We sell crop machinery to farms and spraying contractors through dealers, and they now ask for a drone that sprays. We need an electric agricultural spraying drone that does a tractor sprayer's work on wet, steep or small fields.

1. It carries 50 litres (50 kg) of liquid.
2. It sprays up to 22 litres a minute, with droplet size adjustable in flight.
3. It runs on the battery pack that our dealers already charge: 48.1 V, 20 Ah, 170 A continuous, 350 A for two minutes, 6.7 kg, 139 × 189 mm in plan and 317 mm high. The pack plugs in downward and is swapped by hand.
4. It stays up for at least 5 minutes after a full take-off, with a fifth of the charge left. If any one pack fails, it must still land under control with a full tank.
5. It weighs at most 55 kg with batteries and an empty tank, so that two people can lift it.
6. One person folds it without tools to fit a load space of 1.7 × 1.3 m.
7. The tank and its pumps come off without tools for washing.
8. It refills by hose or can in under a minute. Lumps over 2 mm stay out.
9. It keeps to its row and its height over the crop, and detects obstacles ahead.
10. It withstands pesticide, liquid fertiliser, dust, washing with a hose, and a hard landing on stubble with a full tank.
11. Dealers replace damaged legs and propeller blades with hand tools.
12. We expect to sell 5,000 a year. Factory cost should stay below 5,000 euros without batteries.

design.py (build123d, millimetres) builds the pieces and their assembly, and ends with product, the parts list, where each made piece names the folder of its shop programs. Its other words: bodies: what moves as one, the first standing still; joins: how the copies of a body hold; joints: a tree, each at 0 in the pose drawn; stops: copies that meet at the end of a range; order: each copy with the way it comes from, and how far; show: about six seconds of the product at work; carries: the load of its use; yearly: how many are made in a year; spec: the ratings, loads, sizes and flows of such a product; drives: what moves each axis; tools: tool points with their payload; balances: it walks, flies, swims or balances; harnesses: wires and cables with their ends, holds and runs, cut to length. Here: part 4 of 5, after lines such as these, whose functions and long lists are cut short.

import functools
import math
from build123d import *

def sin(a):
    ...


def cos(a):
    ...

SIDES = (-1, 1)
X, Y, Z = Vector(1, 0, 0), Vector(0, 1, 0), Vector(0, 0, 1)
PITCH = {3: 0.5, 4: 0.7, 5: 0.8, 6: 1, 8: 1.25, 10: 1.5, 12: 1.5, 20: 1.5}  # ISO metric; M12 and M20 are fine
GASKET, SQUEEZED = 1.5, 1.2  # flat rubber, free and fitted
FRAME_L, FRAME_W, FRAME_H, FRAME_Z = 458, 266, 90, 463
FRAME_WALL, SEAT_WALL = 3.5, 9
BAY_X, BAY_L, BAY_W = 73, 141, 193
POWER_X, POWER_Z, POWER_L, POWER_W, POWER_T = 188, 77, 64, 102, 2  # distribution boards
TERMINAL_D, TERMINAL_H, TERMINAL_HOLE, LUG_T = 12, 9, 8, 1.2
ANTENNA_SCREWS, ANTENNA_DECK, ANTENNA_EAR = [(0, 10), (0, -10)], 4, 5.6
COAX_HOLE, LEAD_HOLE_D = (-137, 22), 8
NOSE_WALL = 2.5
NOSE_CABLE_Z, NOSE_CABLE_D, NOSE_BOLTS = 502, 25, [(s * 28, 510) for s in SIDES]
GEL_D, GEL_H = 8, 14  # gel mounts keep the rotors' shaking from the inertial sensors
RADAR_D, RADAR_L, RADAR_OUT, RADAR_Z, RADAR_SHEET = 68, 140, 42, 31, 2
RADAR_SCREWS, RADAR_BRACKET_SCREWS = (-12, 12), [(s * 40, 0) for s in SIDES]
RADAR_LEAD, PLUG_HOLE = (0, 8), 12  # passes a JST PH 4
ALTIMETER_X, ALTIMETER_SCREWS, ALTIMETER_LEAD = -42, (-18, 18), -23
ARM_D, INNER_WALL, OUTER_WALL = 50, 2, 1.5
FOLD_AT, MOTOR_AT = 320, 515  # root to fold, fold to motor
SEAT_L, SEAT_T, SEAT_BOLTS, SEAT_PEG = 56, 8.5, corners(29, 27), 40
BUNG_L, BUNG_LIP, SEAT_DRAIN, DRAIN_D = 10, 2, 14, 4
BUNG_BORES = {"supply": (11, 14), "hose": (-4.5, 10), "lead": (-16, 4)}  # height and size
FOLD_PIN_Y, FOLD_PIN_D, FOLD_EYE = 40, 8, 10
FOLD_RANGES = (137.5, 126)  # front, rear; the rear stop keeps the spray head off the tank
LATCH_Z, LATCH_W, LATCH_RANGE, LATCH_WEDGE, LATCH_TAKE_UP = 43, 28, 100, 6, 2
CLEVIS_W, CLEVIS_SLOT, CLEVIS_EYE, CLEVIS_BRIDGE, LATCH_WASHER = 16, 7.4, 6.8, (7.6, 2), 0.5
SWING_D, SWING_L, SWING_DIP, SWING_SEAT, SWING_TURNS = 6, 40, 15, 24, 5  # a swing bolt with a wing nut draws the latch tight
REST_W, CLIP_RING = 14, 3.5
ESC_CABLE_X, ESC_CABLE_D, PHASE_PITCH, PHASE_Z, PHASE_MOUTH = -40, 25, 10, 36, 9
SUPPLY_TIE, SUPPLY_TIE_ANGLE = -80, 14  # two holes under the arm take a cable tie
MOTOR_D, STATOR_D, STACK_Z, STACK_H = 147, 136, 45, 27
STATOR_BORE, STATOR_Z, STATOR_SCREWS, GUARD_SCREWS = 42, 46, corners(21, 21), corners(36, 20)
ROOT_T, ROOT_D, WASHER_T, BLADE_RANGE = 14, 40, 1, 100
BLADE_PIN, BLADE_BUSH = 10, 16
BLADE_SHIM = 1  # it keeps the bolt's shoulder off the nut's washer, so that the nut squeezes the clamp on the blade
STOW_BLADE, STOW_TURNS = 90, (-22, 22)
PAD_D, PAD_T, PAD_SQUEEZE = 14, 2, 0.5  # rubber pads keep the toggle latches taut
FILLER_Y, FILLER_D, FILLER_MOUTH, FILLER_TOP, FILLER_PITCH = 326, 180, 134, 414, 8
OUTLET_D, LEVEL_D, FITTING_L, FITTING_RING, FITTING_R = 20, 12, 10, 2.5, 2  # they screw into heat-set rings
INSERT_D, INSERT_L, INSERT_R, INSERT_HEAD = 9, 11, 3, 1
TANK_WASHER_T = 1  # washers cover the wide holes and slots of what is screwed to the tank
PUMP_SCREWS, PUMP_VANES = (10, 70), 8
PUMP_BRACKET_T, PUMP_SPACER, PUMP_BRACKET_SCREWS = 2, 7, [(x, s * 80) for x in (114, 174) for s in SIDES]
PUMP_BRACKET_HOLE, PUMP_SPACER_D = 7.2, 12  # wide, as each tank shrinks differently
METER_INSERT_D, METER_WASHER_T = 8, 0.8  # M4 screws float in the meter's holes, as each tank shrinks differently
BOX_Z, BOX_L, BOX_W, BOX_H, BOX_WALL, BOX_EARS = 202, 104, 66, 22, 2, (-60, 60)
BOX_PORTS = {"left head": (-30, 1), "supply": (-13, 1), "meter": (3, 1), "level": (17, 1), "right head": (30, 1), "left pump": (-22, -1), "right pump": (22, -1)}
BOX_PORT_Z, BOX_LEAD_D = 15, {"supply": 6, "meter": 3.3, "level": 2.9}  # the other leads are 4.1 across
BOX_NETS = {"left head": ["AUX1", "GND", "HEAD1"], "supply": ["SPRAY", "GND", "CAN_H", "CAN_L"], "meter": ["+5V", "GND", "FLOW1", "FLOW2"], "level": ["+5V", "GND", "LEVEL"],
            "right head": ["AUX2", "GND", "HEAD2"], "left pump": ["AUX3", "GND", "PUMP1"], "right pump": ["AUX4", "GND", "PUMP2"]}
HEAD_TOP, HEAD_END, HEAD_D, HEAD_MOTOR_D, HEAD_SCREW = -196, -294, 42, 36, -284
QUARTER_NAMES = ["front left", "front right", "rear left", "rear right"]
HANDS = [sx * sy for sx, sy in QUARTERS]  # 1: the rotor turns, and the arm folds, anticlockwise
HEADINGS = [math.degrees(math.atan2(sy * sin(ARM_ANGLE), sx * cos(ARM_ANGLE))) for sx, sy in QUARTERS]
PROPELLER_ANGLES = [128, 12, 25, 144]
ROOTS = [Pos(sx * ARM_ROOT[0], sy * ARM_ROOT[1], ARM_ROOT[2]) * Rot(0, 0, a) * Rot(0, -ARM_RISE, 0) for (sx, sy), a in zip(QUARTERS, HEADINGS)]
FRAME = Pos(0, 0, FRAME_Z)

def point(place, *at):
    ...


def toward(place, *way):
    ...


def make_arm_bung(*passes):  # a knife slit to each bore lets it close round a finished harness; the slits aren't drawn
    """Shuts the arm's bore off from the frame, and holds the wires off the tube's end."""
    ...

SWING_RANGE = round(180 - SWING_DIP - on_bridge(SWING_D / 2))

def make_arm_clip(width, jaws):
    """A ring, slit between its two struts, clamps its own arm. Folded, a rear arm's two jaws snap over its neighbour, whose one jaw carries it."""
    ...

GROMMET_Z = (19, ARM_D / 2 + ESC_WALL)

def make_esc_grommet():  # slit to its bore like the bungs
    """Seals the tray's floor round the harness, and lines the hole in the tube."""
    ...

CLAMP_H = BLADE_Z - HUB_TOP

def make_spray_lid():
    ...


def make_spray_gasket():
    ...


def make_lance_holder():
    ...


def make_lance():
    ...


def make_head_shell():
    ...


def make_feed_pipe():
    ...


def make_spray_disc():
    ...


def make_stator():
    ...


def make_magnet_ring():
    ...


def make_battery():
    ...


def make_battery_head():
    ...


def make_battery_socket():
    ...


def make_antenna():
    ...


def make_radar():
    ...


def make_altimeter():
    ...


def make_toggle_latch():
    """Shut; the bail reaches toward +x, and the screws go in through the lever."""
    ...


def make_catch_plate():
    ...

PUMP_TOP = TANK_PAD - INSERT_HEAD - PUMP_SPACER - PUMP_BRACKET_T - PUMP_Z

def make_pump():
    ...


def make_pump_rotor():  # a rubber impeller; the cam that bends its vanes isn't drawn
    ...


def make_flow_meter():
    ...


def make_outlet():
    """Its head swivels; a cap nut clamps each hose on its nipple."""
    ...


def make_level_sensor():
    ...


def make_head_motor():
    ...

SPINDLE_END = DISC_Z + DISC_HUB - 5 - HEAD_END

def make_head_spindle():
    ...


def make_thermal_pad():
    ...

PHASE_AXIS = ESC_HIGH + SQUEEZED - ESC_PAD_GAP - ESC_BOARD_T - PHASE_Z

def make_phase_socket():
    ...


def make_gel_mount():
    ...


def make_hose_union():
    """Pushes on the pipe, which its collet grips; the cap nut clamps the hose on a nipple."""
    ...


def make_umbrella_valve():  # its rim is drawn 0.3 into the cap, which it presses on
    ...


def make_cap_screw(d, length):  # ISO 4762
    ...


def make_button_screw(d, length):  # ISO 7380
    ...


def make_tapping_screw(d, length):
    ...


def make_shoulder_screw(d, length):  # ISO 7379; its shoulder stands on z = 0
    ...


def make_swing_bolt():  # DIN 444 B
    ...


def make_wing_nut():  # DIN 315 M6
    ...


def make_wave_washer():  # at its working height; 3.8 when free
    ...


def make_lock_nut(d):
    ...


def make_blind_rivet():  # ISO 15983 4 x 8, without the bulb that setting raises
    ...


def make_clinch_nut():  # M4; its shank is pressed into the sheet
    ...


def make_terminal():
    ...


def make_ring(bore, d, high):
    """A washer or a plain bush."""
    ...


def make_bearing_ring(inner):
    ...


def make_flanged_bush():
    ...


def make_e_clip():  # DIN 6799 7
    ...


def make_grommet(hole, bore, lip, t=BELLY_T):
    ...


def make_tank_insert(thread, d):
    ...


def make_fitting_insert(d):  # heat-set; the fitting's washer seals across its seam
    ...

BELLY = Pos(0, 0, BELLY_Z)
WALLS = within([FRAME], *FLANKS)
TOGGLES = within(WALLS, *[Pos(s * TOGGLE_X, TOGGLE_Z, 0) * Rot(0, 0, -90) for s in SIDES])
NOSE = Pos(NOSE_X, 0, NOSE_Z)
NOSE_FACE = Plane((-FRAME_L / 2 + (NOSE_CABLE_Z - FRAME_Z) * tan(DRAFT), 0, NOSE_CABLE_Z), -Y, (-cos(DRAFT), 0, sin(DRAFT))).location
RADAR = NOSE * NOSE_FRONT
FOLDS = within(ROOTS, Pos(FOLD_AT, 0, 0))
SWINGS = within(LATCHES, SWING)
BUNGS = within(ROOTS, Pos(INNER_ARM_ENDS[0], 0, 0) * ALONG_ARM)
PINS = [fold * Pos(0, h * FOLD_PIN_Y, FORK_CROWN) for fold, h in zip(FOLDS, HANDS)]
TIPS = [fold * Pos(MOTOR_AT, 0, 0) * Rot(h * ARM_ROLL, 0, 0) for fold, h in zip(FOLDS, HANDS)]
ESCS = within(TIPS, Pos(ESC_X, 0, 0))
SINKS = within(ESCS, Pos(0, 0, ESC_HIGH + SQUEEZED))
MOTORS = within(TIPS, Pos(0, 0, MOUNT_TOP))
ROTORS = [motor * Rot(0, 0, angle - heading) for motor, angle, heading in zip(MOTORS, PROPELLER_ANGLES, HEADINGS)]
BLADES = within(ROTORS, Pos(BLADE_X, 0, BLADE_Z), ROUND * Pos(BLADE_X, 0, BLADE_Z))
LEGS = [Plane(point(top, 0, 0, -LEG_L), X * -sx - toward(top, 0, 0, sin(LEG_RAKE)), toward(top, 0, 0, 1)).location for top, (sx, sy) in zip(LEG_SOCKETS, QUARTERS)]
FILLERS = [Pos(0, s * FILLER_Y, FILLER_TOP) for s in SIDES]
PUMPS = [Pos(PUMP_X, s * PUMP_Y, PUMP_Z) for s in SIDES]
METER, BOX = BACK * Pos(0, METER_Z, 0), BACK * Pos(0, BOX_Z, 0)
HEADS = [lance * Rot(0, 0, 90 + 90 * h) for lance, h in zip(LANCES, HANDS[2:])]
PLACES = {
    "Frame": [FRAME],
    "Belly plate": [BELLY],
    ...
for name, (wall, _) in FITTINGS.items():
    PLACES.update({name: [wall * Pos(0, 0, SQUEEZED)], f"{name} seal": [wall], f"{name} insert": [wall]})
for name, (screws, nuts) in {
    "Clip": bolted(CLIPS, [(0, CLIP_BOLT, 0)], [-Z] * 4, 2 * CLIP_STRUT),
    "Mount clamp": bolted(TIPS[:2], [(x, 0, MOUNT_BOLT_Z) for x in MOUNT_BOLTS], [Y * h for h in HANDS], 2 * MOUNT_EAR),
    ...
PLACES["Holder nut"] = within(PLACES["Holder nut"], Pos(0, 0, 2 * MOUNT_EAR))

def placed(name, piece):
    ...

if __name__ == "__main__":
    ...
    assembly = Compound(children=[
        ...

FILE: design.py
        *placed("Spray box gasket", make_spray_gasket()),  # Spray box gasket
        *placed("Spray box lid", make_spray_lid()),  # Spray box lid
        *placed("Lance holder", make_lance_holder()),  # Lance holder
        *placed("Lance", make_lance()),  # Lance
        *placed("Head shell", make_head_shell()),  # Head shell
        *placed("Feed pipe", make_feed_pipe()),  # Feed pipe
        *placed("Spray disc", make_spray_disc()),  # Spray disc
        *placed("Arm rest", make_arm_clip(REST_W, 1)),  # Arm rest
        *placed("Front arm bung", make_arm_bung("supply")),  # Front arm bung
        *placed("Rear arm bung", make_arm_bung(*BUNG_BORES)),  # Rear arm bung
        *placed("Controller grommet", make_esc_grommet()),  # Controller grommet
        *placed("Stator", make_stator()),  # Stator
        *placed("Magnet ring", make_magnet_ring()),  # Magnet ring
        *placed("Battery", make_battery()),  # Battery
        *placed("Battery head", make_battery_head()),  # Battery head
        *placed("Battery socket", make_battery_socket()),  # Battery socket
        *placed("Antenna", make_antenna()),  # Antenna
        *placed("Radar", make_radar()),  # Radar
        *placed("Altimeter", make_altimeter()),  # Altimeter
        *placed("Toggle latch", make_toggle_latch()),  # Toggle latch
        *placed("Catch plate", make_catch_plate()),  # Catch plate
        *placed("Pump", make_pump()),  # Pump
        *placed("Pump rotor", make_pump_rotor()),  # Pump rotor
        *placed("Flow meter", make_flow_meter()),  # Flow meter
        *placed("Outlet", make_outlet()),  # Outlet
        *placed("Outlet insert", make_fitting_insert(OUTLET_D)),  # Outlet insert
        *placed("Outlet seal", make_ring(OUTLET_D, 31, GASKET)),  # Outlet seal
        *placed("Level sensor insert", make_fitting_insert(LEVEL_D)),  # Level sensor insert
        *placed("Level sensor seal", make_ring(LEVEL_D, 22, GASKET)),  # Level sensor seal
        *placed("Power terminal", make_terminal()),  # Power terminal
        *placed("Catch rivet", make_blind_rivet()),  # Catch rivet
        *placed("Cradle pad", make_ring(0, PAD_D, PAD_T)),  # Cradle pad
        *placed("Nose grommet", make_grommet(NOSE_CABLE_D, 16, 2, FRAME_WALL + NOSE_WALL)),  # Nose grommet
        *placed("Radar grommet", make_grommet(PLUG_HOLE, 2.7, 1.8, NOSE_WALL + RADAR_SHEET)),  # Radar grommet
        *placed("Level sensor", make_level_sensor()),  # Level sensor
        *placed("Head motor", make_head_motor()),  # Head motor
        *placed("Head spindle", make_head_spindle()),  # Head spindle
        *placed("Thermal pad", make_thermal_pad()),  # Thermal pad
        *placed("Phase socket", make_phase_socket()),  # Phase socket
        *placed("Gel mount", make_gel_mount()),  # Gel mount
        *placed("Hose union", make_hose_union()),  # Hose union
        *placed("Vent valve", make_umbrella_valve()),  # Vent valve
        *placed("Tank insert", make_tank_insert(5, INSERT_D)),  # Tank insert
        *placed("Meter insert", make_tank_insert(4, METER_INSERT_D)),  # Meter insert
        *placed("Pump spacer", make_ring(5.3, PUMP_SPACER_D, PUMP_SPACER)),  # Pump spacer
        *placed("Hose grommet", make_grommet(14, 10, 2)),  # Hose grommet
        *placed("Lead grommet", make_grommet(LEAD_HOLE_D, 4, 1.8)),  # Lead grommet
        *placed("Coax grommet", make_grommet(LEAD_HOLE_D, 5, 1.4, FRAME_WALL)),  # Coax grommet
        *placed("Supply grommet", make_grommet(LEAD_HOLE_D, 6, 1.8)),  # Supply grommet
        *placed("Fold bush", make_flanged_bush()),  # Fold bush
        *placed("Blade bush", make_ring(BLADE_PIN + 0.03, BLADE_BUSH, ROOT_T)),  # Blade bush
        *placed("Blade washer", make_ring(BLADE_PIN + 0.4, 36, WASHER_T)),  # Blade washer
        *placed("Bearing outer ring", make_bearing_ring(inner=False)),  # Bearing outer ring
        *placed("Bearing inner ring", make_bearing_ring(inner=True)),  # Bearing inner ring
        *placed("Bearing wave washer", make_wave_washer()),  # Bearing wave washer
        *placed("Retainer washer", make_ring(10.5, 20, 2)),  # Retainer washer
        *placed("Latch washer", make_ring(6.4, 12, LATCH_WASHER)),  # Latch washer
        *placed("Pin clip", make_e_clip()),  # Pin clip
        *placed("Latch screw", make_shoulder_screw(6, CLEVIS_W)),  # Latch screw
        *placed("Latch nut", make_lock_nut(5)),  # Latch nut
        *placed("Swing bolt", make_swing_bolt()),  # Swing bolt
        *placed("Wing nut", make_wing_nut()),  # Wing nut
        *placed("Belly screw", make_cap_screw(4, 10)),  # Belly screw
        *placed("Panel screw", make_button_screw(4, 10)),  # Panel screw
        *placed("Handle screw", make_cap_screw(6, 16)),  # Handle screw
        *placed("Antenna screw", make_cap_screw(3, 10)),  # Antenna screw
        *placed("Antenna foot screw", make_button_screw(4, 12)),  # Antenna foot screw
        *placed("Toggle screw", make_button_screw(4, 8)),  # Toggle screw
        *placed("Terminal screw", make_button_screw(6, 10)),  # Terminal screw
        *placed("Nose bolt", make_button_screw(5, 14)),  # Nose bolt
        *placed("Nose nut", make_lock_nut(5)),  # Nose nut
        *placed("Power board screw", make_cap_screw(3, 8)),  # Power board screw
        *placed("Nose screw", make_button_screw(4, 10)),  # Nose screw
        *placed("Nose cover screw", make_tapping_screw(3.5, 13)),  # Nose cover screw
        *placed("Flight board screw", make_button_screw(3, 5)),  # Flight board screw
        *placed("Gel mount screw", make_button_screw(3, 6)),  # Gel mount screw
        *placed("Radar bracket screw", make_button_screw(5, 12)),  # Radar bracket screw
        *placed("Radar bracket nut", make_lock_nut(5)),  # Radar bracket nut
        *placed("Radar screw", make_button_screw(4, 10)),  # Radar screw
        *placed("Altimeter screw", make_button_screw(3, 8)),  # Altimeter screw
        *placed("Seat screw", make_cap_screw(6, 25)),  # Seat screw
        *placed("Seat nut", make_lock_nut(6)),  # Seat nut
        *placed("Inner arm screw", make_button_screw(5, 10)),  # Inner arm screw
        *placed("Outer arm screw", make_button_screw(5, 10)),  # Outer arm screw
        *placed("Clip bolt", make_button_screw(4, 25)),  # Clip bolt
        *placed("Clip nut", make_lock_nut(4)),  # Clip nut
        *placed("Controller screw", make_cap_screw(4, 70)),  # Controller screw
        *placed("Controller board screw", make_cap_screw(3, 8)),  # Controller board screw
        *placed("Mount peg screw", make_button_screw(5, 8)),  # Mount peg screw
        *placed("Mount clamp bolt", make_cap_screw(5, 25)),  # Mount clamp bolt
        *placed("Mount clamp nut", make_lock_nut(5)),  # Mount clamp nut
        *placed("Arm cap screw", make_cap_screw(4, 10)),  # Arm cap screw
        *placed("Motor screw", make_cap_screw(6, 16)),  # Motor screw
        *placed("Stator screw", make_cap_screw(4, 16)),  # Stator screw
        *placed("Guard screw", make_cap_screw(3, 16)),  # Guard screw
        *placed("Retainer screw", make_button_screw(10, 16)),  # Retainer screw
        *placed("Hub screw", make_cap_screw(6, 45)),  # Hub screw
        *placed("Blade shim", make_ring(BLADE_PIN + 0.1, 16, BLADE_SHIM)),  # Blade shim
        *placed("Blade bolt", make_shoulder_screw(BLADE_PIN, 2 * CLAMP_H)),  # Blade bolt
        *placed("Blade nut washer", make_ring(8.4, 16, 1.6)),  # Blade nut washer
        *placed("Blade nut", make_lock_nut(8)),  # Blade nut
        *placed("Socket bolt", make_button_screw(5, 45)),  # Socket bolt
        *placed("Socket nut", make_lock_nut(5)),  # Socket nut
        *placed("Leg bolt", make_button_screw(5, 45)),  # Leg bolt
        *placed("Leg nut", make_lock_nut(5)),  # Leg nut
        *placed("Rail bolt", make_button_screw(5, 35)),  # Rail bolt
        *placed("Rail nut", make_lock_nut(5)),  # Rail nut
        *placed("Saddle washer", make_ring(5.3, 10, TANK_WASHER_T)),  # Saddle washer
        *placed("Saddle screw", make_button_screw(5, 12)),  # Saddle screw
        *placed("Pump bracket washer", make_ring(5.3, 15, TANK_WASHER_T)),  # Pump bracket washer
        *placed("Pump bracket screw", make_button_screw(5, 20)),  # Pump bracket screw
        *placed("Hose guard nut", make_clinch_nut()),  # Hose guard nut
        *placed("Hose guard screw", make_button_screw(4, 8)),  # Hose guard screw
        *placed("Pump screw", make_button_screw(4, 8)),  # Pump screw
        *placed("Meter washer", make_ring(4.3, 9, METER_WASHER_T)),  # Meter washer
        *placed("Meter screw", make_button_screw(4, 12)),  # Meter screw
        *placed("Spray box washer", make_ring(5.3, 10, TANK_WASHER_T)),  # Spray box washer
        *placed("Tank wall screw", make_button_screw(5, 12)),  # Tank wall screw
        *placed("Spray board screw", make_tapping_screw(2.9, 6.5)),  # Spray board screw
        *placed("Spray box screw", make_tapping_screw(2.9, 13)),  # Spray box screw
        *placed("Holder bolt", make_cap_screw(5, 30)),  # Holder bolt
        *placed("Holder nut", make_lock_nut(5)),  # Holder nut
        *placed("Lance bolt", make_button_screw(4, 40)),  # Lance bolt
        *placed("Lance nut", make_lock_nut(4)),  # Lance nut
        *placed("Head bolt", make_button_screw(4, 40)),  # Head bolt
        *placed("Head nut", make_lock_nut(4)),  # Head nut
        *placed("Head motor screw", make_button_screw(3, 8)),  # Head motor screw
        *placed("Disc screw", make_button_screw(3, 8)),  # Disc screw
    ])


# ---------------------------------------------------------------- pieces
CAST, ALLOY, WELDED, SHEET = ("aluminium A380", "black paint"), ("aluminium 6061-T6", "black anodised"), ("aluminium 6061-T6", "black paint"), ("aluminium 5052-H32", "black anodised")
NYLON, NYLON_V0, RED = ("PA6-GF30", "black plastic"), ("PA6-GF30 V0", "black plastic"), ("ASA", "#e8262c plastic")
EPDM, BOARD, POLYESTER = ("rubber EPDM", "black rubber"), ("FR4", "green plastic"), ("PBT-GF30", "black plastic")
MOTOR = "frameless brushless outrunner motor 136 x 27, 78 KV, 48 V 4100 W, wound stator and magnet ring"
BATTERY = "lithium battery pack 13S 48.1 V 20 Ah, 170 A (350 A for two minutes), with protection, thermistors, switch and catches"
PUMP = "flexible-impeller pump 11 l/min at 1800 rpm, with cap-nut hose unions, brushless gear motor and driver, 48 V 100 W"
HEAD_MOTOR = "sealed brushless motor 36 mm with driver, 48 V 125 W, 16000 rpm"


def made(folder, stuff):
    return {"folder": folder, "material": stuff[0], "finish": stuff[1]}


def standard(name, finish="stainless steel"):  # screws that go into tapped metal are set with thread-locker
    return {"bought": name, "finish": finish}


def rubber(name, grams, **more):
    return {"bought": name, "finish": "black rubber", "material": "rubber EPDM", "grams": grams, **more}


def unit(name, finish, grams, *threads):
    return {"bought": name, "finish": finish, "grams": grams, "threads": [t for some in threads for t in some]}


def tapped(d, mouths, way, deep):
    return [{"male": False, "d": d, "pitch": PITCH[d], "from": Vector(at), "to": Vector(at) + way * deep} for at in mouths]


def stud(d, length, top=0):
    return [{"male": True, "d": d, "pitch": PITCH[d], "from": [0, 0, top], "to": [0, 0, top - length]}]


PIECES = {
    "Frame": made("frame", CAST),
    "Belly plate": made("belly_plate", SHEET),
    "Belly gasket": made("belly_gasket", EPDM),
    "Side panel": made("side_panel", NYLON),
    "Handle": made("handle", NYLON),
    "Left antenna foot": made("left_antenna_foot", NYLON),
    "Right antenna foot": made("right_antenna_foot", NYLON),
    "Power board": made("power_board", BOARD),
    "Nose housing": made("nose_housing", NYLON),
    "Nose gasket": made("nose_gasket", EPDM),
    "Nose cover": made("nose_cover", RED),
    "Flight board": made("flight_board", BOARD),
    "Radar bracket": made("radar_bracket", SHEET),
    "Arm seat": made("arm_seat", CAST),
    "Inner arm": made("inner_arm", ALLOY),
    "Fold fork": made("fold_fork", CAST),
    "Fold pin": made("fold_pin", ("stainless steel 420", "stainless steel")),
    "Front fold knuckle": made("front_fold_knuckle", CAST),
    "Rear fold knuckle": made("rear_fold_knuckle", CAST),
    "Fold latch": made("fold_latch", ("aluminium A380", "#e03226 paint")),
    "Outer arm CCW": made("outer_arm_ccw", ALLOY),
    "Outer arm CW": made("outer_arm_cw", ALLOY),
    "Arm clip": made("arm_clip", ("PA6", "black plastic")),
    "Controller tray": made("controller_tray", NYLON_V0),
    "Controller strap": made("controller_strap", NYLON),
    "Controller gasket": made("controller_gasket", EPDM),
    "Heat sink": made("heat_sink", CAST),
    "Controller board": made("controller_board", BOARD),
    "Motor mount": made("motor_mount", ALLOY),
    "Arm cap": made("arm_cap", RED),
    "Motor base": made("motor_base", CAST),
    "Motor guard": made("motor_guard", NYLON),
    "Motor shaft": made("motor_shaft", ("stainless steel 303", "stainless steel")),
    "Motor bell": made("motor_bell", CAST),
    "Bearing spacer": made("bearing_spacer", ("aluminium 6061-T6", "aluminium")),
    "Phase seal": made("phase_seal", EPDM),
    "Socket collar": made("socket_collar", EPDM),
    "Blade clamp": made("blade_clamp", ALLOY),
    "Blade CCW": made("blade_ccw", POLYESTER),
    "Blade CW": made("blade_cw", POLYESTER),
    "Cradle side": made("cradle_side", WELDED),
    "Cradle end": made("cradle_end", WELDED),
    "Leg socket A": made("leg_socket_a", WELDED),
    "Leg socket B": made("leg_socket_b", WELDED),
    "Leg": made("leg", ALLOY),
    "Rail clamp": made("rail_clamp", ALLOY),
    "Rail": made("rail", ALLOY),
    "Foot half A": made("foot_half_a", NYLON),
    "Foot half B": made("foot_half_b", NYLON),
    "Foot cap": made("foot_cap", EPDM),
    "Tank": made("tank", ("HDPE", "#f3f0dc plastic")),
    "Tank saddle": made("tank_saddle", NYLON),
    "Tank cap": made("tank_cap", ("PP", "black plastic")),
    "Cap gasket": made("cap_gasket", ("foam", "black rubber")),  # soft closed-cell EPDM sponge
    "Cap vent": made("cap_vent", ("silicone", "#e03226 plastic")),
    "Strainer": made("strainer", ("PP", "white plastic")),
    "Pump bracket": made("pump_bracket", SHEET),
    "Hose guard": made("hose_guard", SHEET),
    "Spray box": made("spray_box", NYLON_V0),
    "Lower box seal": made("lower_box_seal", EPDM),
    "Upper box seal": made("upper_box_seal", EPDM),
    "Spray board": made("spray_board", BOARD),
    "Spray box gasket": made("spray_box_gasket", EPDM),
    "Spray box lid": made("spray_box_lid", NYLON_V0),
    "Lance holder": made("lance_holder", CAST),
    "Lance": made("lance", ALLOY),
    "Head shell": made("head_shell", NYLON),
    "Feed pipe": made("feed_pipe", ("stainless steel 316", "stainless steel")),
    "Spray disc": made("spray_disc", ("acetal (POM)", "dark grey plastic")),
    "Arm rest": made("arm_rest", ("PA6", "black plastic")),
    "Front arm bung": made("front_arm_bung", EPDM),
    "Rear arm bung": made("rear_arm_bung", EPDM),
    "Controller grommet": made("controller_grommet", EPDM),
    "Blade spar CCW": made("blade_spar_ccw", POLYESTER),
    "Blade spar CW": made("blade_spar_cw", POLYESTER),
    "Stator": unit(MOTOR, "copper", 950, tapped(3, [(x, y, STATOR_Z) for x, y in GUARD_SCREWS], Z, 5)),
    "Magnet ring": unit(MOTOR, "dark grey paint", 420),
    "Battery": unit(BATTERY, "aluminium", 6200),
    "Battery head": unit(BATTERY, "black plastic", 500),
    "Battery socket": unit("blade battery connector 60 V 400 A with floating power, pre-charge and CAN contacts, board mount", "black plastic", 55),
    "Antenna": unit("helical RTK GNSS antenna 32 x 129, active, 3.3 V, SMA, with 868 MHz dipole on a U.FL lead", "black plastic", 45, tapped(3, ANTENNA_SCREWS, Z, 7)),
    "Radar": unit("scanning obstacle radar 24 GHz, 12 V 6 W, CAN", "dark grey plastic", 380, *[tapped(4, [(s * RADAR_L / 2, y, 0) for y in RADAR_SCREWS], -s * X, 9) for s in SIDES]),
    "Altimeter": unit("terrain radar 24 GHz, 12 V 1.5 W, CAN", "black plastic", 55, tapped(3, [(0, y) for y in ALTIMETER_SCREWS], -Z, 8)),
    "Toggle latch": unit("toggle latch 75 x 25 with threaded bail, adjustable by 6 mm, and safety catch, stainless, 750 N", "stainless steel", 27),
    "Catch plate": unit("catch plate 25, stainless", "stainless steel", 5),
    "Pump": unit(PUMP, "black plastic", 800, tapped(4, [(x, 0, PUMP_TOP) for x in PUMP_SCREWS], -Z, 8)),
    "Pump rotor": unit(PUMP, "black rubber", 80),
    "Flow meter": unit("two-channel flow meter 0.5 to 12 l/min with cap-nut hose unions, 5 V, pulse outputs", "black plastic", 120),
    "Outlet": unit("swivel tank outlet M20x1.5 with two cap-nut unions for 14x9 hose, PP", "black plastic", 16, stud(OUTLET_D, FITTING_L)),
    "Outlet insert": {**unit("knurled heat-set ring M20x1.5, stainless", "stainless steel", 16, tapped(OUTLET_D, [(0, 0)], -Z, FITTING_L)), "material": "stainless steel 316"},
    "Outlet seal": rubber("flat sealing washer 20 x 31 x 1.5", 0.8),
    "Level sensor insert": {**unit("knurled heat-set ring M12x1.5, stainless", "stainless steel", 10, tapped(LEVEL_D, [(0, 0)], -Z, FITTING_L)), "material": "stainless steel 316"},
    "Level sensor seal": rubber("flat sealing washer 12 x 22 x 1.5", 0.5),
    "Power terminal": {**unit("solder-in screw terminal M6, tinned brass, 200 A", "brass", 7, tapped(6, [(0, 0, TERMINAL_H)], -Z, TERMINAL_H + POWER_T)), "material": "brass"},
    "Catch rivet": {**unit("blind rivet 4 x 8, dome, stainless, grip 2.5 to 4.5", "stainless steel", 1), "material": "stainless steel 304"},
    "Cradle pad": rubber("self-adhesive rubber pad 14 x 2", 0.4),
    "Nose grommet": rubber("rubber grommet for a 25 mm hole, 25 x 16, 6 mm panel", 1, flexible=True),
    "Radar grommet": rubber("rubber grommet for a 12 mm hole, 12 x 2.7, 4.5 mm panel", 1, flexible=True),
    "Level sensor": unit("capacitive level probe M12x1.5, 5 V", "black plastic", 25, stud(LEVEL_D, FITTING_L)),
    "Head motor": unit(HEAD_MOTOR, "black anodised", 120, *[tapped(3, [(s * HEAD_MOTOR_D / 2, 0, HEAD_SCREW - HEAD_END)], -s * X, 8) for s in SIDES]),
    "Head spindle": unit(HEAD_MOTOR, "stainless steel", 45, tapped(3, [(0, 0, SPINDLE_END)], Z, 8)),
    "Thermal pad": {**unit("thermal gap pad 44 x 66 x 2, 5 W/mK", "grey rubber", 15), "material": "silicone"},
    "Phase socket": {**unit("right-angle bullet socket 6.5 mm, solder-in, gold-plated brass, 200 A", "brass", 3), "material": "brass"},
    "Gel mount": unit("silicone gel vibration mount 8 x 14, M3 at both ends, 15 Hz under 20 g", "grey rubber", 1.2, tapped(3, [(0, 0)], Z, 4.5), tapped(3, [(0, 0, GEL_H)], -Z, 4.5)),
    "Hose union": {**unit("union, 8 mm push-in to cap nut for 10x7 hose, 10 bar", "black plastic", 5), "material": "acetal (POM)"},
    "Vent valve": {**rubber("umbrella check valve 30 mm, silicone, opens at 3 mbar", 1, flexible=True), "material": "silicone"},
    "Tank insert": {**unit("flanged knurled heat-set insert M5 for soft plastics, stainless", "stainless steel", 4.5, tapped(5, [(0, 0, INSERT_HEAD)], -Z, INSERT_HEAD + INSERT_L)), "material": "stainless steel 316"},
    "Meter insert": {**unit("flanged knurled heat-set insert M4 for soft plastics, stainless", "stainless steel", 3.8, tapped(4, [(0, 0, INSERT_HEAD)], -Z, INSERT_HEAD + INSERT_L)), "material": "stainless steel 316"},
    "Pump spacer": {**unit("aluminium spacer 5.3 x 12 x 7", "aluminium", 1.7), "material": "aluminium"},
    "Hose grommet": rubber("rubber grommet for a 14 mm hole, 14 x 10, 1.5 mm panel", 1, flexible=True),
    "Lead grommet": rubber("rubber grommet for an 8 mm hole, 8 x 4, 1.5 mm panel", 0.5, flexible=True),
    "Coax grommet": rubber("rubber grommet for an 8 mm hole, 8 x 5, 3.5 mm panel", 0.5, flexible=True),
    "Supply grommet": rubber("rubber grommet for an 8 mm hole, 8 x 6, 1.5 mm panel", 0.5, flexible=True),
    "Fold bush": {**unit("flanged plain bush 8 x 10 x 10, flange 15, plastic", "dark grey plastic", 0.55), "material": "filled pa6 with solid lubricant"},
    "Blade bush": {**unit("sintered bronze bush 10 x 16 x 14", "bronze", 12), "material": "bronze"},
    "Blade washer": {**unit("PTFE washer 10.4 x 36 x 1", "white plastic", 2), "material": "PTFE"},
    "Bearing outer ring": {"bought": "BEARING 6003"},
    "Bearing inner ring": {"bought": "BEARING 6003"},
    "Bearing wave washer": {**unit("wave spring washer for a 35 mm bearing, 34.6 x 29 x 0.4, 60 N", "bright steel", 0.9), "material": "spring steel", "flexible": True},
    "Retainer washer": standard("ISO7089 M10"),
    "Latch washer": standard("DIN137 M6"),
    "Pin clip": standard("DIN6799 7"),
    "Latch screw": {**unit("shoulder screw 6 x 16, M5, ISO 7379, stainless", "stainless steel", 7.3, stud(5, 9.5)), "material": "stainless steel 304"},
    "Latch nut": standard("ISO7040 M5"),
    "Swing bolt": {**unit("swing bolt M6 x 40, DIN 444 B, stainless, with nylon locking patch", "stainless steel", 14, stud(SWING_D, 28, SWING_L)), "material": "stainless steel 304"},
    "Wing nut": standard("DIN315 M6", "blackened steel"),
    "Belly screw": standard("ISO4762 M4x10 A4-80 with thread lock"),
    "Panel screw": standard("ISO7380 M4x10"),
    "Handle screw": standard("ISO4762 M6x16"),
    "Antenna screw": standard("ISO4762 M3x10"),
    "Antenna foot screw": standard("ISO7380 M4x12"),
    "Toggle screw": standard("ISO7380 M4x8"),
    "Terminal screw": standard("ISO7380 M6x10"),
    "Nose bolt": standard("ISO7380 M5x14"),
    "Nose nut": standard("ISO7040 M5"),
    "Power board screw": standard("ISO4762 M3x8"),
    "Nose screw": standard("ISO7380 M4x10"),
    "Nose cover screw": standard("TAPPING 3.5x13"),
    "Flight board screw": standard("ISO7380 M3x5"),
    "Gel mount screw": standard("ISO7380 M3x6"),
    "Radar bracket screw": standard("ISO7380 M5x12"),
    "Radar bracket nut": standard("ISO7040 M5"),
    "Radar screw": standard("ISO7380 M4x10"),
    "Altimeter screw": standard("ISO7380 M3x8"),
    "Seat screw": standard("ISO4762 M6x25", "zinc steel"),  # class 10.9, zinc flake
    "Seat nut": standard("ISO7040 M6"),
    "Inner arm screw": standard("ISO7380 M5x10"),
    "Outer arm screw": standard("ISO7380 M5x10"),
    "Clip bolt": standard("ISO7380 M4x25"),
    "Clip nut": standard("ISO10511 M4"),
    "Controller screw": standard("ISO4762 M4x70"),
    "Controller board screw": standard("ISO4762 M3x8"),
    "Mount peg screw": standard("ISO7380 M5x8"),
    "Mount clamp bolt": standard("ISO4762 M5x25"),
    "Mount clamp nut": standard("ISO7040 M5"),
    "Arm cap screw": standard("ISO4762 M4x10"),
    "Motor screw": standard("ISO4762 M6x16"),
    "Stator screw": standard("ISO4762 M4x16"),
    "Guard screw": standard("ISO4762 M3x16"),
    "Retainer screw": standard("ISO7380 M10x16 with thread lock"),
    "Hub screw": standard("ISO4762 M6x45", "zinc steel"),  # class 10.9, zinc flake
    "Blade shim": {**unit("shim washer 10 x 16 x 1, DIN 988, stainless", "stainless steel", 1), "material": "stainless steel 304"},
    "Blade bolt": {**unit("shoulder screw 10 x 30, M8, ISO 7379, 12.9, zinc flake", "zinc steel", 33, stud(8, 13)), "material": "alloy steel 12.9"},
    "Blade nut washer": standard("ISO7089 M8"),
    "Blade nut": standard("ISO7040 M8"),
    "Socket bolt": standard("ISO7380 M5x45"),
    "Socket nut": standard("ISO7040 M5"),
    "Leg bolt": standard("ISO7380 M5x45"),
    "Leg nut": standard("ISO7040 M5"),
    "Rail bolt": standard("ISO7380 M5x35"),
    "Rail nut": standard("ISO7040 M5"),
    "Saddle washer": standard("ISO7089 M5"),
    "Saddle screw": standard("ISO7380 M5x12"),

    "Pump bracket washer": {**unit("large washer ISO7093 M5, 15 x 1, stainless", "stainless steel", 1.2), "material": "stainless steel 304"},
    "Pump bracket screw": standard("ISO7380 M5x20"),
    "Hose guard nut": {**unit("self-clinching nut M4 for sheet from 1.4 mm, stainless", "stainless steel", 0.7, tapped(4, [(0, 0, -1.4)], Z, 3.4)), "material": "stainless steel 304"},
    "Hose guard screw": standard("ISO7380 M4x8"),
    "Pump screw": standard("ISO7380 M4x8"),
    "Meter washer": standard("ISO7089 M4"),
    "Meter screw": standard("ISO7380 M4x12"),
    "Spray box washer": standard("ISO7089 M5"),
    "Tank wall screw": standard("ISO7380 M5x12"),
    "Spray board screw": standard("TAPPING 2.9x6.5"),
    "Spray box screw": standard("TAPPING 2.9x13"),
    "Holder bolt": standard("ISO4762 M5x30"),
    "Holder nut": standard("ISO7040 M5"),
    "Lance bolt": standard("ISO7380 M4x40"),
    "Lance nut": standard("ISO10511 M4"),
    "Head bolt": standard("ISO7380 M4x40"),
    "Head nut": standard("ISO10511 M4"),
    "Head motor screw": standard("ISO7380 M3x8"),
    "Disc screw": standard("ISO7380 M3x8"),
}


# ---------------------------------------------------------------- bodies, joins and joints
def every(*names):
    return [f"{name}-{k + 1}" for name in names for k in range(len(PLACES[name]))]


def share(k, hosts, *names):
    """The copies of these pieces that belong to the k-th of so many hosts."""
    return [copy for name in names for n, copy in enumerate(every(name)) if n * hosts // len(PLACES[name]) == k]


def place_of(copy):
    name, _, number = copy.rpartition("-")
    return PLACES[name][int(number) - 1]


def by_hand(names, k, each=1, n=0):
    return f"{names[HANDS[k] < 0]}-{k // 2 * each + n + 1}"


def outer_arm(k):
    return by_hand(("Outer arm CCW", "Outer arm CW"), k)


def knuckle(k):
    return every("Front fold knuckle", "Rear fold knuckle")[k]


def clip(k):
    return every("Arm rest", "Arm clip")[k]


def bung(k):
    return every("Front arm bung", "Rear arm bung")[k]


def blade(k, n):
    return by_hand(("Blade CCW", "Blade CW"), k, 2, n)


def spar(k, n):
    return by_hand(("Blade spar CCW", "Blade spar CW"), k, 2, n)


def leg_socket(k):
    return by_hand(("Leg socket A", "Leg socket B"), k)


def hinge(name, host, place, axis, **more):
    return {"name": name, "type": "hinge", "on": host, "moves": name, "at": place.position, "axis": toward(place, *axis), **more}


def released(k, steps):
    """The first steps in opening a fold: the wing nut is backed off past the latch's lip, the bolt swings down, the latch is lifted."""
    moves = [("wing nut", 360 * SWING_TURNS), ("swing bolt", 90 - SWING_DIP), ("latch", LATCH_RANGE)]
    return {f"{QUARTER_NAMES[k]} {joint}": value for joint, value in moves[:steps]}


def stowed(k):
    """Latch open and blades laid back along the arm, turned away from its neighbour."""
    name, across = QUARTER_NAMES[k], ((90 + HEADINGS[k] - PROPELLER_ANGLES[k]) * HANDS[k] + STOW_TURNS[k // 2]) % 360
    return {**released(k, 3), f"{name} rotor": round(across), f"{name} blade 1": STOW_BLADE, f"{name} blade 2": -STOW_BLADE}


BODIES, JOINS, JOINTS, STOPS, DRIVES = {"frame": ["Frame-1"]}, [], [], [], []
for k, (name, h) in enumerate(zip(QUARTER_NAMES, HANDS)):
    i, (fold, latch, swing, wing, rotor) = k + 1, (f"{name} {body}" for body in ("fold", "latch", "swing bolt", "wing nut", "rotor"))
    BODIES[fold] = [outer_arm(k), knuckle(k), clip(k), *share(
        k, 4, "Fold bush", "Latch screw", "Latch nut", "Latch washer", "Outer arm screw", "Clip bolt", "Clip nut", "Phase seal", "Controller tray", "Controller strap", "Controller screw", "Controller gasket",
        "Heat sink", "Thermal pad", "Controller board", "Controller board screw", "Motor mount", "Mount peg screw", "Arm cap", "Arm cap screw", "Motor base", "Motor screw", "Bearing outer ring",
        "Controller grommet", "Phase socket", "Bearing wave washer", "Stator", "Stator screw", "Motor guard", "Guard screw"), *share(k, 2, "Mount clamp bolt", "Mount clamp nut"), *share(
        k - 2, 2, "Lance holder", "Holder bolt", "Holder nut", "Lance", "Lance bolt", "Lance nut", "Head shell", "Head bolt", "Head nut", "Feed pipe", "Hose union", "Head motor", "Head motor screw")]
    BODIES.update({latch: [f"Fold latch-{i}"], swing: [f"Swing bolt-{i}"], wing: [f"Wing nut-{i}"]})
    BODIES[rotor] = share(k, 4, "Motor bell", "Motor shaft", "Magnet ring", "Bearing inner ring", "Bearing spacer", "Retainer washer", "Retainer screw", "Blade clamp", "Hub screw", "Blade washer", "Blade bolt",
                          "Blade shim", "Blade nut washer", "Blade nut")
    JOINS += [[f"Inner arm-{i}", f"Arm seat-{i}", "glue"], [f"Inner arm-{i}", f"Fold fork-{i}", "glue"], [outer_arm(k), knuckle(k), "glue"], [f"Motor mount-{i}", outer_arm(k), "clamp"],
              [f"Controller tray-{i}", outer_arm(k), "clamp"], *[[strap, outer_arm(k), "clamp"] for strap in (*share(k, 4, "Controller strap"), clip(k))],
              [bung(k), f"Inner arm-{i}", "press"], [f"Controller grommet-{i}", f"Controller tray-{i}", "press"],
              *[[copy, f"Controller board-{i}", "solder"] for copy in share(k, 4, "Phase socket")],
              [f"Phase seal-{i}", f"Controller tray-{i}", "press"], [f"Thermal pad-{i}", f"Heat sink-{i}", "glue"],
              [f"Magnet ring-{i}", f"Motor bell-{i}", "glue"], [f"Motor shaft-{i}", f"Motor bell-{i}", "press"], *[[copy, knuckle(k), "press"] for copy in share(k, 4, "Fold bush")],
              [f"Bearing outer ring-{2 * i - 1}", f"Motor base-{i}", "press"], [f"Bearing inner ring-{2 * i}", f"Motor shaft-{i}", "press"]]
    JOINTS += [hinge(fold, "frame", FOLDS[k] * Pos(0, h * FOLD_PIN_Y, 0), (0, 0, h), range=[0, FOLD_RANGES[k // 2]], after=stowed(k), holds_by=[f"Fold latch-{i}", f"Fold fork-{i}"]),
               hinge(latch, fold, FOLDS[k] * Pos(0, 0, LATCH_Z), (-h, 0, 0), range=[0, LATCH_RANGE], after=released(k, 2), holds_by=[f"Latch washer-{2 * i}", f"Fold latch-{i}"]),
               hinge(swing, fold, SWINGS[k], X, range=[0, SWING_RANGE], after=released(k, 1), holds_by=[f"Wing nut-{i}", f"Fold latch-{i}"]),
               {**hinge(wing, swing, SWINGS[k] * Pos(0, 0, SWING_SEAT), Z, range=[0, 360 * (SWING_L - SWING_SEAT) / PITCH[SWING_D]], pitch=PITCH[SWING_D], comes_out=True), "type": "screw"},
               hinge(rotor, fold, MOTORS[k] * Pos(0, 0, STATOR_Z), (0, 0, h))]
    STOPS += [{"joint": fold, "at": at, "between": [knuckle(k), f"Fold fork-{i}"]} for at in (0, FOLD_RANGES[k // 2])]
    DRIVES += [{"joint": rotor, "by": [f"Stator-{i}", f"Magnet ring-{i}"], "rated": 15, "peak": 24, "speed": 18000}]  # 13.5 N m hovers with a full tank; 24 lifts 43 kg
    for n in range(2):
        body, bush = f"{name} blade {n + 1}", f"Blade bush-{2 * k + n + 1}"
        BODIES[body] = [blade(k, n), spar(k, n), bush]
        JOINS += [[blade(k, n), spar(k, n), "overmould"], [bush, blade(k, n), "press"]]
        JOINTS += [hinge(body, rotor, BLADES[2 * k + n], Z, range=[-BLADE_RANGE, BLADE_RANGE], holds_by=[f"Blade washer-{4 * k + 2 * n + 1}", blade(k, n)])]
    JOINS += [[f"Cradle side-{k % 2 + 1}", f"Cradle end-{k // 2 + 1}", "weld"], [leg_socket(k), f"Cradle side-{k % 2 + 1}", "weld"], [leg_socket(k), f"Cradle end-{k // 2 + 1}", "weld"]]
    JOINS += [[cap, f"Foot half {half}-{i}", "glue"] for cap in share(k, 4, "Foot cap") for half in "AB"]
for k, side in enumerate(("left", "right")):
    i, disc, pump, cap = k + 1, f"{side} disc", f"{side} pump", f"{side} cap"
    BODIES.update({disc: share(k, 2, "Head spindle", "Spray disc", "Disc screw"), pump: [f"Pump rotor-{i}"], cap: share(k, 2, "Tank cap", "Cap gasket", "Cap vent", "Vent valve")})
    JOINS += [[f"Feed pipe-{i}", f"Head shell-{i}", "glue"], [f"Cap gasket-{i}", f"Tank cap-{i}", "press"], [f"Cap vent-{i}", f"Tank cap-{i}", "snap"], [f"Strainer-{i}", "Tank-1", "rests"],
              [f"Vent valve-{i}", f"Cap vent-{i}", "press"], [f"Hose union-{i}", f"Feed pipe-{i}", "press"],
              *[[copy, f"Power board-{i}", "solder"] for copy in share(k, 2, "Battery socket", "Power terminal")], [f"Socket collar-{i}", "Frame-1", "glue"],
              *[[pad, f"Cradle side-{2 - k}", "glue"] for pad in share(k, 2, "Cradle pad")], [f"Battery-{i}", "Frame-1", "snap"]]
    JOINTS += [hinge(disc, f"rear {side} fold", HEADS[k] * Pos(0, 0, HEAD_END), Z), hinge(pump, "frame", PUMPS[k], X * -SIDES[k]),
               {**hinge(cap, "frame", FILLERS[k], Z, range=[0, 1260], pitch=FILLER_PITCH, comes_out=True), "type": "screw"}]
    DRIVES += [{"joint": disc, "by": [f"Head motor-{i}", f"Head spindle-{i}"], "rated": 0.06, "peak": 0.1, "speed": 96000},
               {"joint": pump, "by": [f"Pump-{i}", f"Pump rotor-{i}"], "rated": 0.4, "peak": 0.8, "speed": 10800}]
JOINS += [[insert, "Tank-1", "press"] for insert in every("Tank insert", "Meter insert", "Outlet insert", "Level sensor insert")]
JOINS += [["Nose gasket-1", "Nose housing-1", "glue"]]
JOINS += [[nut, "Pump bracket-1", "press"] for nut in every("Hose guard nut")]
for n, rivet in enumerate(every("Catch rivet")):  # a blind rivet swells in both its holes
    JOINS += [[rivet, f"Catch plate-{n // 2 + 1}", "crimp"], [rivet, f"Cradle side-{n // 4 + 1}", "crimp"]]


# ---------------------------------------------------------------- order of assembly
def put(copies, way=Z, travel=60):
    """Each copy comes from way, which is given in its own coordinates; like pieces from one side share a step."""
    steps = {}
    for copy in copies:
        source = toward(place_of(copy), *way)
        steps.setdefault((copy.rpartition("-")[0], *(round(v, 4) + 0 for v in source)), {"put": [], "from": source, "travel": travel})["put"].append(copy)
    return list(steps.values())


def first(*copies):
    return [{"put": list(copies)}]


def group(name, steps, place, *moves, **more):
    """Built aside, then brought in by these moves, which are given from its place outward."""
    return [{"group": name, "steps": steps}, {"put": [f"@{name}"], "path": [toward(place, *move) for move in moves], **more}]


def inner_arm_steps(k):
    def of(*names):
        return share(k, 4, *names)

    steps = first(*of("Inner arm")) + put(of("Arm seat"), -X, 80) + put(of("Fold fork"), X, 80) + put(of("Inner arm screw"))
    nuts = [{"put": [nut], "path": [toward(ROOTS[k], -12, 0, 0), toward(ROOTS[k], 0, -y / 2, 0), Z * -120]} for nut, (y, z) in zip(of("Seat nut"), SEAT_BOLTS)]
    screws = [{"put": [screw], "path": [toward(ROOTS[k], 38, 0, 0), toward(ROOTS[k], 0, y, 4 * z)]} for screw, (y, z) in zip(of("Seat screw"), SEAT_BOLTS)]
    return group(f"{QUARTER_NAMES[k]} inner arm", steps, ROOTS[k], X * 100) + screws + nuts


def outer_arm_steps(k):
    def of(*names):
        return share(k, 4, *names)

    steps = (first(outer_arm(k)) + put([knuckle(k)], -X, 80) + put(of("Fold bush", "Outer arm screw"))
             + [{"put": [copy], "from": toward(TIPS[k], *X), "travel": 160} for copy in (clip(k), *of("Motor mount"))] + put(of("Clip bolt", "Clip nut", "Mount peg screw")))
    return (group(f"{QUARTER_NAMES[k]} outer arm", steps, FOLDS[k], X * 60) + put(of("Fold pin"), Z, 90) + [{"put": of("Pin clip"), "path": [toward(PINS[k], -12, 0, 0), Z * -40]}]
            + put(of("Fold latch"), -Y, 80) + [{"put": of("Latch washer"), "from": toward(FOLDS[k], *Z), "travel": 30}] + put(of("Swing bolt"), (0, -cos(SWING_DIP), sin(SWING_DIP)), 40)
            + put(of("Latch screw"), Z, 110) + put(of("Latch nut", "Wing nut")))


def controller_steps(k):
    def of(*names):
        return share(k, 4, *names)

    steps = first(*of("Controller board")) + put(of("Phase socket", "Thermal pad", "Heat sink", "Controller board screw"))
    built, fitted = group(f"{QUARTER_NAMES[k]} controller", steps, SINKS[k], Z * 60)
    return ([built] + put(of("Controller tray", "Controller grommet")) + put(of("Phase seal"), Y, 20) + put(of("Controller gasket"))
            + [fitted] + put(of("Controller strap"), -Z) + put(of("Controller screw"), Z, 90))


def motor_steps(k):
    def of(*names):
        return share(k, 4, *names)

    name, up = QUARTER_NAMES[k], toward(MOTORS[k], *Z)
    lower, upper = ([{"put": list(rings), "from": -up, "travel": 80}] for rings in zip(of("Bearing outer ring"), of("Bearing inner ring")))
    stator = group(f"{name} stator", first(*of("Stator")) + put(of("Motor guard"), -Z) + put(of("Guard screw")), MOTORS[k], Z * 60)
    bell = group(f"{name} bell", first(*of("Motor bell")) + put(of("Magnet ring", "Motor shaft"), -Z, 80) + upper, MOTORS[k], Z * 90)
    steps = first(*of("Motor base")) + lower + put(of("Bearing spacer", "Bearing wave washer")) + stator + put(of("Stator screw")) + bell + put([of("Retainer washer")[0], of("Retainer screw")[0]])
    return group(f"{name} motor", steps, MOTORS[k], Z * 60) + put(of("Motor screw"), Z, 110)


def propeller_steps(k):
    def of(*names):
        return share(k, 4, *names)

    (lower, upper), washers = of("Blade clamp"), of("Blade washer")
    steps = first(lower) + put(washers[::2])
    for n, bush in enumerate(of("Blade bush")):
        steps += group(f"{QUARTER_NAMES[k]} blade {n + 1}", first(spar(k, n)) + put([blade(k, n), bush]), ROTORS[k], Z * 80)
    steps += put(washers[1::2]) + put([upper], -Z) + put(of("Blade shim", "Blade bolt", "Blade nut washer", "Blade nut"))
    return group(f"{QUARTER_NAMES[k]} propeller", steps, ROTORS[k], Z * 120) + put(of("Hub screw") + [of("Retainer washer")[1], of("Retainer screw")[1]])


def head_steps(k):
    def of(*names):
        return share(k, 2, *names)

    steps = (first(*of("Head shell")) + [{"put": of("Head motor", "Head spindle"), "from": toward(HEADS[k], *-Z), "travel": 90}] + put(of("Head motor screw"))
             + put(of("Feed pipe", "Spray disc"), -Z, 90) + put(of("Hose union", "Disc screw", "Lance", "Head bolt", "Head nut", "Lance holder", "Lance bolt", "Lance nut")))
    return group(f"spray head {k + 1}", steps, HEADS[k], Y * 80) + put(of("Holder bolt", "Holder nut"))


def leg_steps(k):
    def of(*names):
        return share(k, 4, *names)

    steps = first(*of("Leg")) + put(of("Rail clamp"), -Z, 220) + put(of("Foot half A"), Y) + put(of("Foot half B"), -Y) + put(of("Leg bolt", "Leg nut", "Foot cap"))
    return group(f"{QUARTER_NAMES[k]} leg", steps, LEGS[k], Z * -440) + put(of("Socket bolt", "Socket nut"), Z, 50)


def spray_unit_steps():
    pumps = first("Pump bracket-1") + put(every("Hose guard nut")) + [{"put": share(k, 2, "Pump", "Pump rotor"), "from": -Z, "travel": 40} for k in range(2)] + put(every("Pump screw"))
    cradle = first("Cradle side-1") + put(every("Cradle end") + ["Cradle side-2"]) + put(every("Leg socket A", "Leg socket B"), -Z) + put(every("Catch plate", "Catch rivet", "Cradle pad"))
    steps = (first("Tank-1") + put(every("Tank insert", "Meter insert", "Outlet insert", "Level sensor insert", "Outlet seal", "Level sensor seal")) + put(every("Outlet", "Level sensor"), Z, 150) + put(every("Pump spacer"), Z, 90)
             + group("pumps", pumps, Location(), Z * -100)
             + put(every("Pump bracket washer", "Pump bracket screw"), Z, 90) + put(every("Flow meter", "Meter washer", "Meter screw"))
             + put(every("Spray box", "Spray box washer", "Tank wall screw", "Spray board", "Spray board screw")) + put(every("Lower box seal", "Upper box seal"), Y, 30)
             + group("cradle", cradle, Location(), Z * 140))
    for k in range(4):
        steps += leg_steps(k)
    return steps + put(every("Rail"), -Z, 220) + put(every("Rail bolt"), Z, 40) + put(every("Rail nut"), Z, 20) + put(every("Tank saddle"), -Z, 200) + put(every("Saddle washer", "Saddle screw"), Z, 200) + put(every("Hose guard"), -Z, 150) + put(every("Hose guard screw"))


def nose_steps():
    steps = (first("Nose housing-1") + put(every("Altimeter"), -Z) + put(every("Altimeter screw"), Z, 110) + put(every("Radar bracket", "Radar bracket screw"), Z, 90)
             + [{"put": every("Radar bracket nut"), "path": [toward(RADAR, 0, 0, -15), Z * 90]}] + put(every("Radar grommet", "Radar", "Radar screw"), Z, 80)
             + put(every("Gel mount", "Gel mount screw", "Flight board", "Flight board screw"), Z, 110))
    inside = [{"put": every(name), "path": [toward(NOSE_FACE, 0, 0, s * 25), Z * s * 110]} for name, s in (("Nose bolt", 1), ("Nose nut", -1))]
    return group("nose", steps, NOSE, X * -80) + put(every("Nose grommet"), Z, 25) + inside + put(every("Nose screw"))


ORDER = first("Frame-1") + put(every("Coax grommet")) + put(every("Socket collar"), -Z, 110)
for k in range(4):
    ORDER += inner_arm_steps(k) + outer_arm_steps(k)
for k in range(2):
    ORDER += group(f"power board {k + 1}", first(f"Power board-{k + 1}") + put(share(k, 2, "Battery socket", "Power terminal")), FRAME, Z * -130)
    foot = ("Left antenna foot-1", "Right antenna foot-1")[k]
    ORDER += group(f"antenna {k + 1}", first(foot) + put(share(k, 2, "Antenna", "Antenna screw")), WALLS[k], Z * 10, Y * 90)
ORDER += put(every("Power board screw"), Z, 110) + put(every("Antenna foot screw")) + nose_steps()
for k in range(4):
    ORDER += controller_steps(k) + motor_steps(k)
ORDER += put(every("Terminal screw"), Z, 110) + put(every("Mount clamp bolt", "Mount clamp nut")) + head_steps(0) + head_steps(1)
ORDER += [{"put": [bung(k)], "path": [toward(ROOTS[k], -19, 0, 0), Z * -100]} for k in range(4)]
ORDER += group("belly", first("Belly plate-1") + put(every("Hose grommet", "Lead grommet", "Supply grommet", "Belly gasket")), BELLY, Z * -400) + put(every("Belly screw"))
ORDER += group("spray unit", spray_unit_steps(), BELLY, Z * -400) + [{"put": [t], "path": [toward(p, 3, 0, 0), toward(p, 0, 0, 40)]} for t, p in zip(every("Toggle latch"), TOGGLES)]
ORDER += put(every("Toggle screw", "Side panel", "Panel screw", "Handle"), Z, 40) + put(every("Handle screw"), Z, 100)
ORDER += put(every("Spray box gasket", "Spray box lid", "Spray box screw", "Arm cap", "Arm cap screw", "Nose gasket", "Nose cover", "Nose cover screw")) + put(every("Strainer"), Z, 90)
for k in range(2):
    cap = first(f"Tank cap-{k + 1}") + put([f"Cap gasket-{k + 1}"], -Z) + put([f"Cap vent-{k + 1}"]) + put([f"Vent valve-{k + 1}"], -Z)
    ORDER += group(f"tank cap {k + 1}", cap, FILLERS[k], Z * 32, lead=FILLER_PITCH, at=FILLERS[k].position)
    ORDER += [{"put": share(k, 2, "Battery", "Battery head"), "from": Z, "travel": 360}]
for k in range(4):
    ORDER += propeller_steps(k)


# ---------------------------------------------------------------- wires and hoses
# VBAT  48 V from each battery (own switch and protection) -> its power board -> ring lugs to each controller board:
#       71 A in hover with a full tank, 83 A at the rated torque, 168 A for the seconds of a peak
#       -> three plugged phase leads, 90 A rms, to its stator; commands and stop by CAN, ended by 120 ohm on each power board
#       A link evens out the two batteries; if one drops out, it carries 142 A for the two minutes of a landing.
# AUX   48 V behind a 3 A fuse on the front power board -> flight board
# SPRAY 48 V behind a 15 A fuse on the rear power board, 9.4 A at full output, on high-current contacts -> spray board
#       -> pumps, 2.1 A, and spray heads, 2.6 A, each behind a slow 5 A fuse, with their own drivers and one PWM line
# +12V  1 A, flight board -> obstacle radar and altimeter, on a CAN bus of their own; on each controller board -> gate drivers
# +5V   1 A, spray board -> flow meter and level probe; +3V3 for each board's logic, and through the coax for the antennas
# Three plug pairs and two hose unions part the tank from the frame; a fourth and fifth pair, under the arm caps, free the spray heads.
HARNESSES = []
SUPPLY_LEAD, MOTOR_LEAD, SENSOR_LEAD = ("AWG16", "AWG22"), ("AWG22", "AWG22"), ("AWG26", "AWG26")  # power cores, signal cores
PRESSURE_HOSE = "reinforced silicone"  # a polyester braid holds 6 bar, and it stays soft enough for the fold
PLUGS_Z = 385
BELLY_OPEN = "Holder nut-4"  # hoses and leads are threaded while the frame is still open below


def socket(board, ref, **more):
    return {"board": board, "ref": ref, **more}


def lead(copy, at, out, by="lead", **more):
    return {"on": copy, "by": by, "at": point(place_of(copy), *at), "out": toward(place_of(copy), *out), **more}


def along(place, *points):
    return [point(place, *at) for at in points]


def cores(start, end, nets, size, amps):
    colours = ("red", "black", "yellow", "green")
    return [[net, f"{start}.{n + 1}", f"{end}.{n + 1}", f"{size[n > 1]} silicone {colours[n]}", amps if n < 2 else 0.05] for n, net in enumerate(nets)]


def can_pair(start, end):
    return [["CAN_H", f"{start}.1", f"{end}.1", "AWG26 silicone yellow", 0.05], ["CAN_L", f"{start}.2", f"{end}.2", "AWG26 silicone green", 0.05]]


def harness(name, after, start, end, via, cover=None, **more):
    HARNESSES.append({"name": name, "after": after, "ends": {"a": start, "b": end}, "runs": [{"via": ["a", *via, "b"], **({"cover": cover} if cover else {})}], **more})


def hose(name, laid, stuff, d, bore, start, end, via, holds=None, **joined):
    harness(name, laid, lead(*start, by="fitting", **joined), lead(*end, by="fitting"), via, holds=holds or {}, cables=[{"kind": f"black {stuff} hose {d}x{bore}", "d": d, "from": "a", "to": "b"}])


def plug_pair(kind, at, way, first, second, **more):
    """The far end of the harness first, and the near end of the harness second, which runs on along way."""
    return [{"by": kind, "at": at, "out": way * s, "mates": mate, **more} for s, mate in zip(SIDES, (f"{second}.a", f"{first}.b"))]


def box_lead(port, end, via, size, amps, inside=7, **more):
    """From the spray board through its seal."""
    x, s = BOX_PORTS[port]
    seal = {"by": "Upper box seal-1" if s > 0 else "Lower box seal-1", "at": point(BOX, x, s * (BOX_W - BOX_WALL) / 2, BOX_PORT_Z), "along": Z * s}
    harness(f"Spray box, {port}", "Spray board screw-2", socket("Spray board-1", f"J{list(BOX_PORTS).index(port) + 1}", **more), end, [inside, "seal", *via], "sleeve",
            holds={"seal": seal}, wires=cores("a", "b", BOX_NETS[port], size, amps))


def lugs(name, board, pair, outs):
    """Ring lugs on a pair of a power board's terminals."""
    terminals = share(board, 2, "Power terminal")[2 * pair:]
    return {f"{name}{pole}": lead(copy, (0, 0, TERMINAL_H), out, "ring M6", row=-Z) for pole, copy, out in zip(("minus", "plus"), terminals, outs)}


def through_arm(k, y, z):
    """y counts toward the hinge."""
    return along(ROOTS[k], *[(x, HANDS[k] * y, z) for x in (FOLD_AT - 100, FOLD_AT, FOLD_AT + 100)])


def in_bung(k, bore):
    return {"by": bung(k), "at": point(BUNGS[k], 0, BUNG_BORES[bore][0], (BUNG_L - BUNG_LIP) / 2), "along": toward(BUNGS[k], *Z), "after": bung(k)}


# Each arm's harness is soldered to the bare controller board and threaded in by its lugs. Butyl blocks the bundle where grommet and bung grip it.
for k, (name, h) in enumerate(zip(QUARTER_NAMES, HANDS)):
    power, board, title = f"Power board-{k // 2 + 1}", f"Controller board-{k + 1}", name.capitalize()
    tie = {"tie": outer_arm(k), "at": point(ESCS[k], SUPPLY_TIE, 0, 7.8 + OUTER_WALL - ARM_D / 2), "along": toward(ESCS[k], *X), "after": outer_arm(k)}  # looped into the bare tube
    grommet = {"by": f"Controller grommet-{k + 1}", "at": point(ESCS[k], ESC_CABLE_X, 0, sum(GROMMET_Z) / 2), "along": toward(ESCS[k], *Z)}
    ends = {**lugs("", k // 2, h < 0, [(-sin(a), -h * cos(a), 0) for a in (10, 20)]), "bus": socket(power, "J6" if h > 0 else "J7"),
            "b": socket(board, "J1", after=board), "can": socket(board, "J5", after=board)}
    HARNESSES += [{"name": f"{title} arm supply", "after": f"Controller gasket-{k + 1}", "ends": ends, "holds": {"bung": in_bung(k, "supply"), "tie": tie, "grommet": grommet},
                   "runs": [["minus", 62, "bung"], ["plus", 63, "bung"], ["bus", 80, "bung"], {"via": ["bung", (660, 660, 650, 660)[k], *through_arm(k, 6, 11), "tie", 64, "grommet"], "cover": "braid"},
                            ["grommet", 16, "b"], ["grommet", 24, "can"]],
                   "wires": [["VBAT", "plus.1", "b.1", "AWG6 silicone red", 83], ["GND", "minus.1", "b.2", "AWG6 silicone black", 83], *can_pair("bus", "can")]}]
    for n, (phase, plug) in enumerate(zip("UVW", share(k, 4, "Phase socket"))):
        harness(f"{title} phase {phase}", f"Motor screw-{4 * k + 4}", lead(plug, (PHASE_MOUTH, 0, PHASE_AXIS), X, "bullet", amps=200, mm2=16),
                lead(f"Stator-{k + 1}", (-57, (1 - n) * PHASE_PITCH, STACK_Z - 2), -Z), [62], wires=[[phase, "a.1", "b.1", "AWG6 silicone black", 90]])

LINK_Z = 478


def link_way(y, off_wall):
    """Along one side of the bays: the two tapes, and the way to each from its board."""
    tapes = {end: {"by": "tape", "on": "Frame-1", "at": (s * 90, y * (BAY_W / 2 + off_wall), LINK_Z), "along": X} for end, s in zip(("front", "rear"), SIDES)}
    return tapes, *[[(s * x, y * side, LINK_Z) for x, side in ((192, 48), (166, 92), (140, 110))] for s in SIDES]


tapes, front, rear = link_way(-1, 10)
HARNESSES += [{"name": "Battery link", "after": "Power board screw-8", "ends": {**lugs("a_", 0, 2, [-X, -X]), **lugs("b_", 1, 2, [-X, -X])},
               "holds": {**tapes, **{end: {"at": (s * 158, 0, 495), "along": -Z} for end, s in zip("ab", SIDES)}},
               "runs": [*[[f"{end}_{pole}", 43, end] for end in "ab" for pole in ("minus", "plus")], {"via": ["a", 210, *front, "front", 186, "rear", 210, *rear[::-1], "b"], "cover": "braid"}],
               "wires": [["VBAT", "a_plus.1", "b_plus.1", "AWG4 silicone red", 120], ["GND", "a_minus.1", "b_minus.1", "AWG4 silicone black", 120]]}]
tapes, front, rear = link_way(1, 5)
harness("Bus link", "Power board screw-8", socket("Power board-1", "J8"), socket("Power board-2", "J8"), [245, *front, "front", 186, "rear", 210, *rear[::-1]], "twisted", holds=tapes, wires=can_pair("a", "b"))

NOSE_WAY = Vector(-FRAME_L / 2, 0, NOSE_CABLE_Z)
harness("Nose supply", "Nose screw-4", socket("Power board-1", "J5"), socket("Flight board-1", "J1"), [90, NOSE_WAY], "twisted", wires=cores("a", "b", ["AUX", "GND", "CAN_H", "CAN_L"], MOTOR_LEAD, 0.5))
RADAR_NETS = ["+12V", "GND", "SENSE_H", "SENSE_L"]
harness("Radar", "Flight board screw-4", socket("Flight board-1", "J2", fitted_in_place=True), lead("Radar-1", (*RADAR_LEAD, -33), -Z), [65, point(RADAR, *RADAR_LEAD, -10)], "twisted",
        wires=cores("a", "b", RADAR_NETS, SENSOR_LEAD, 0.5))
harness("Altimeter", "Flight board screw-4", socket("Flight board-1", "J3"), lead("Altimeter-1", (ALTIMETER_LEAD, 14, 0), Z), [75, point(NOSE, -52, 15, 38)], "twisted",
        wires=cores("a", "b", RADAR_NETS, SENSOR_LEAD, 0.15))
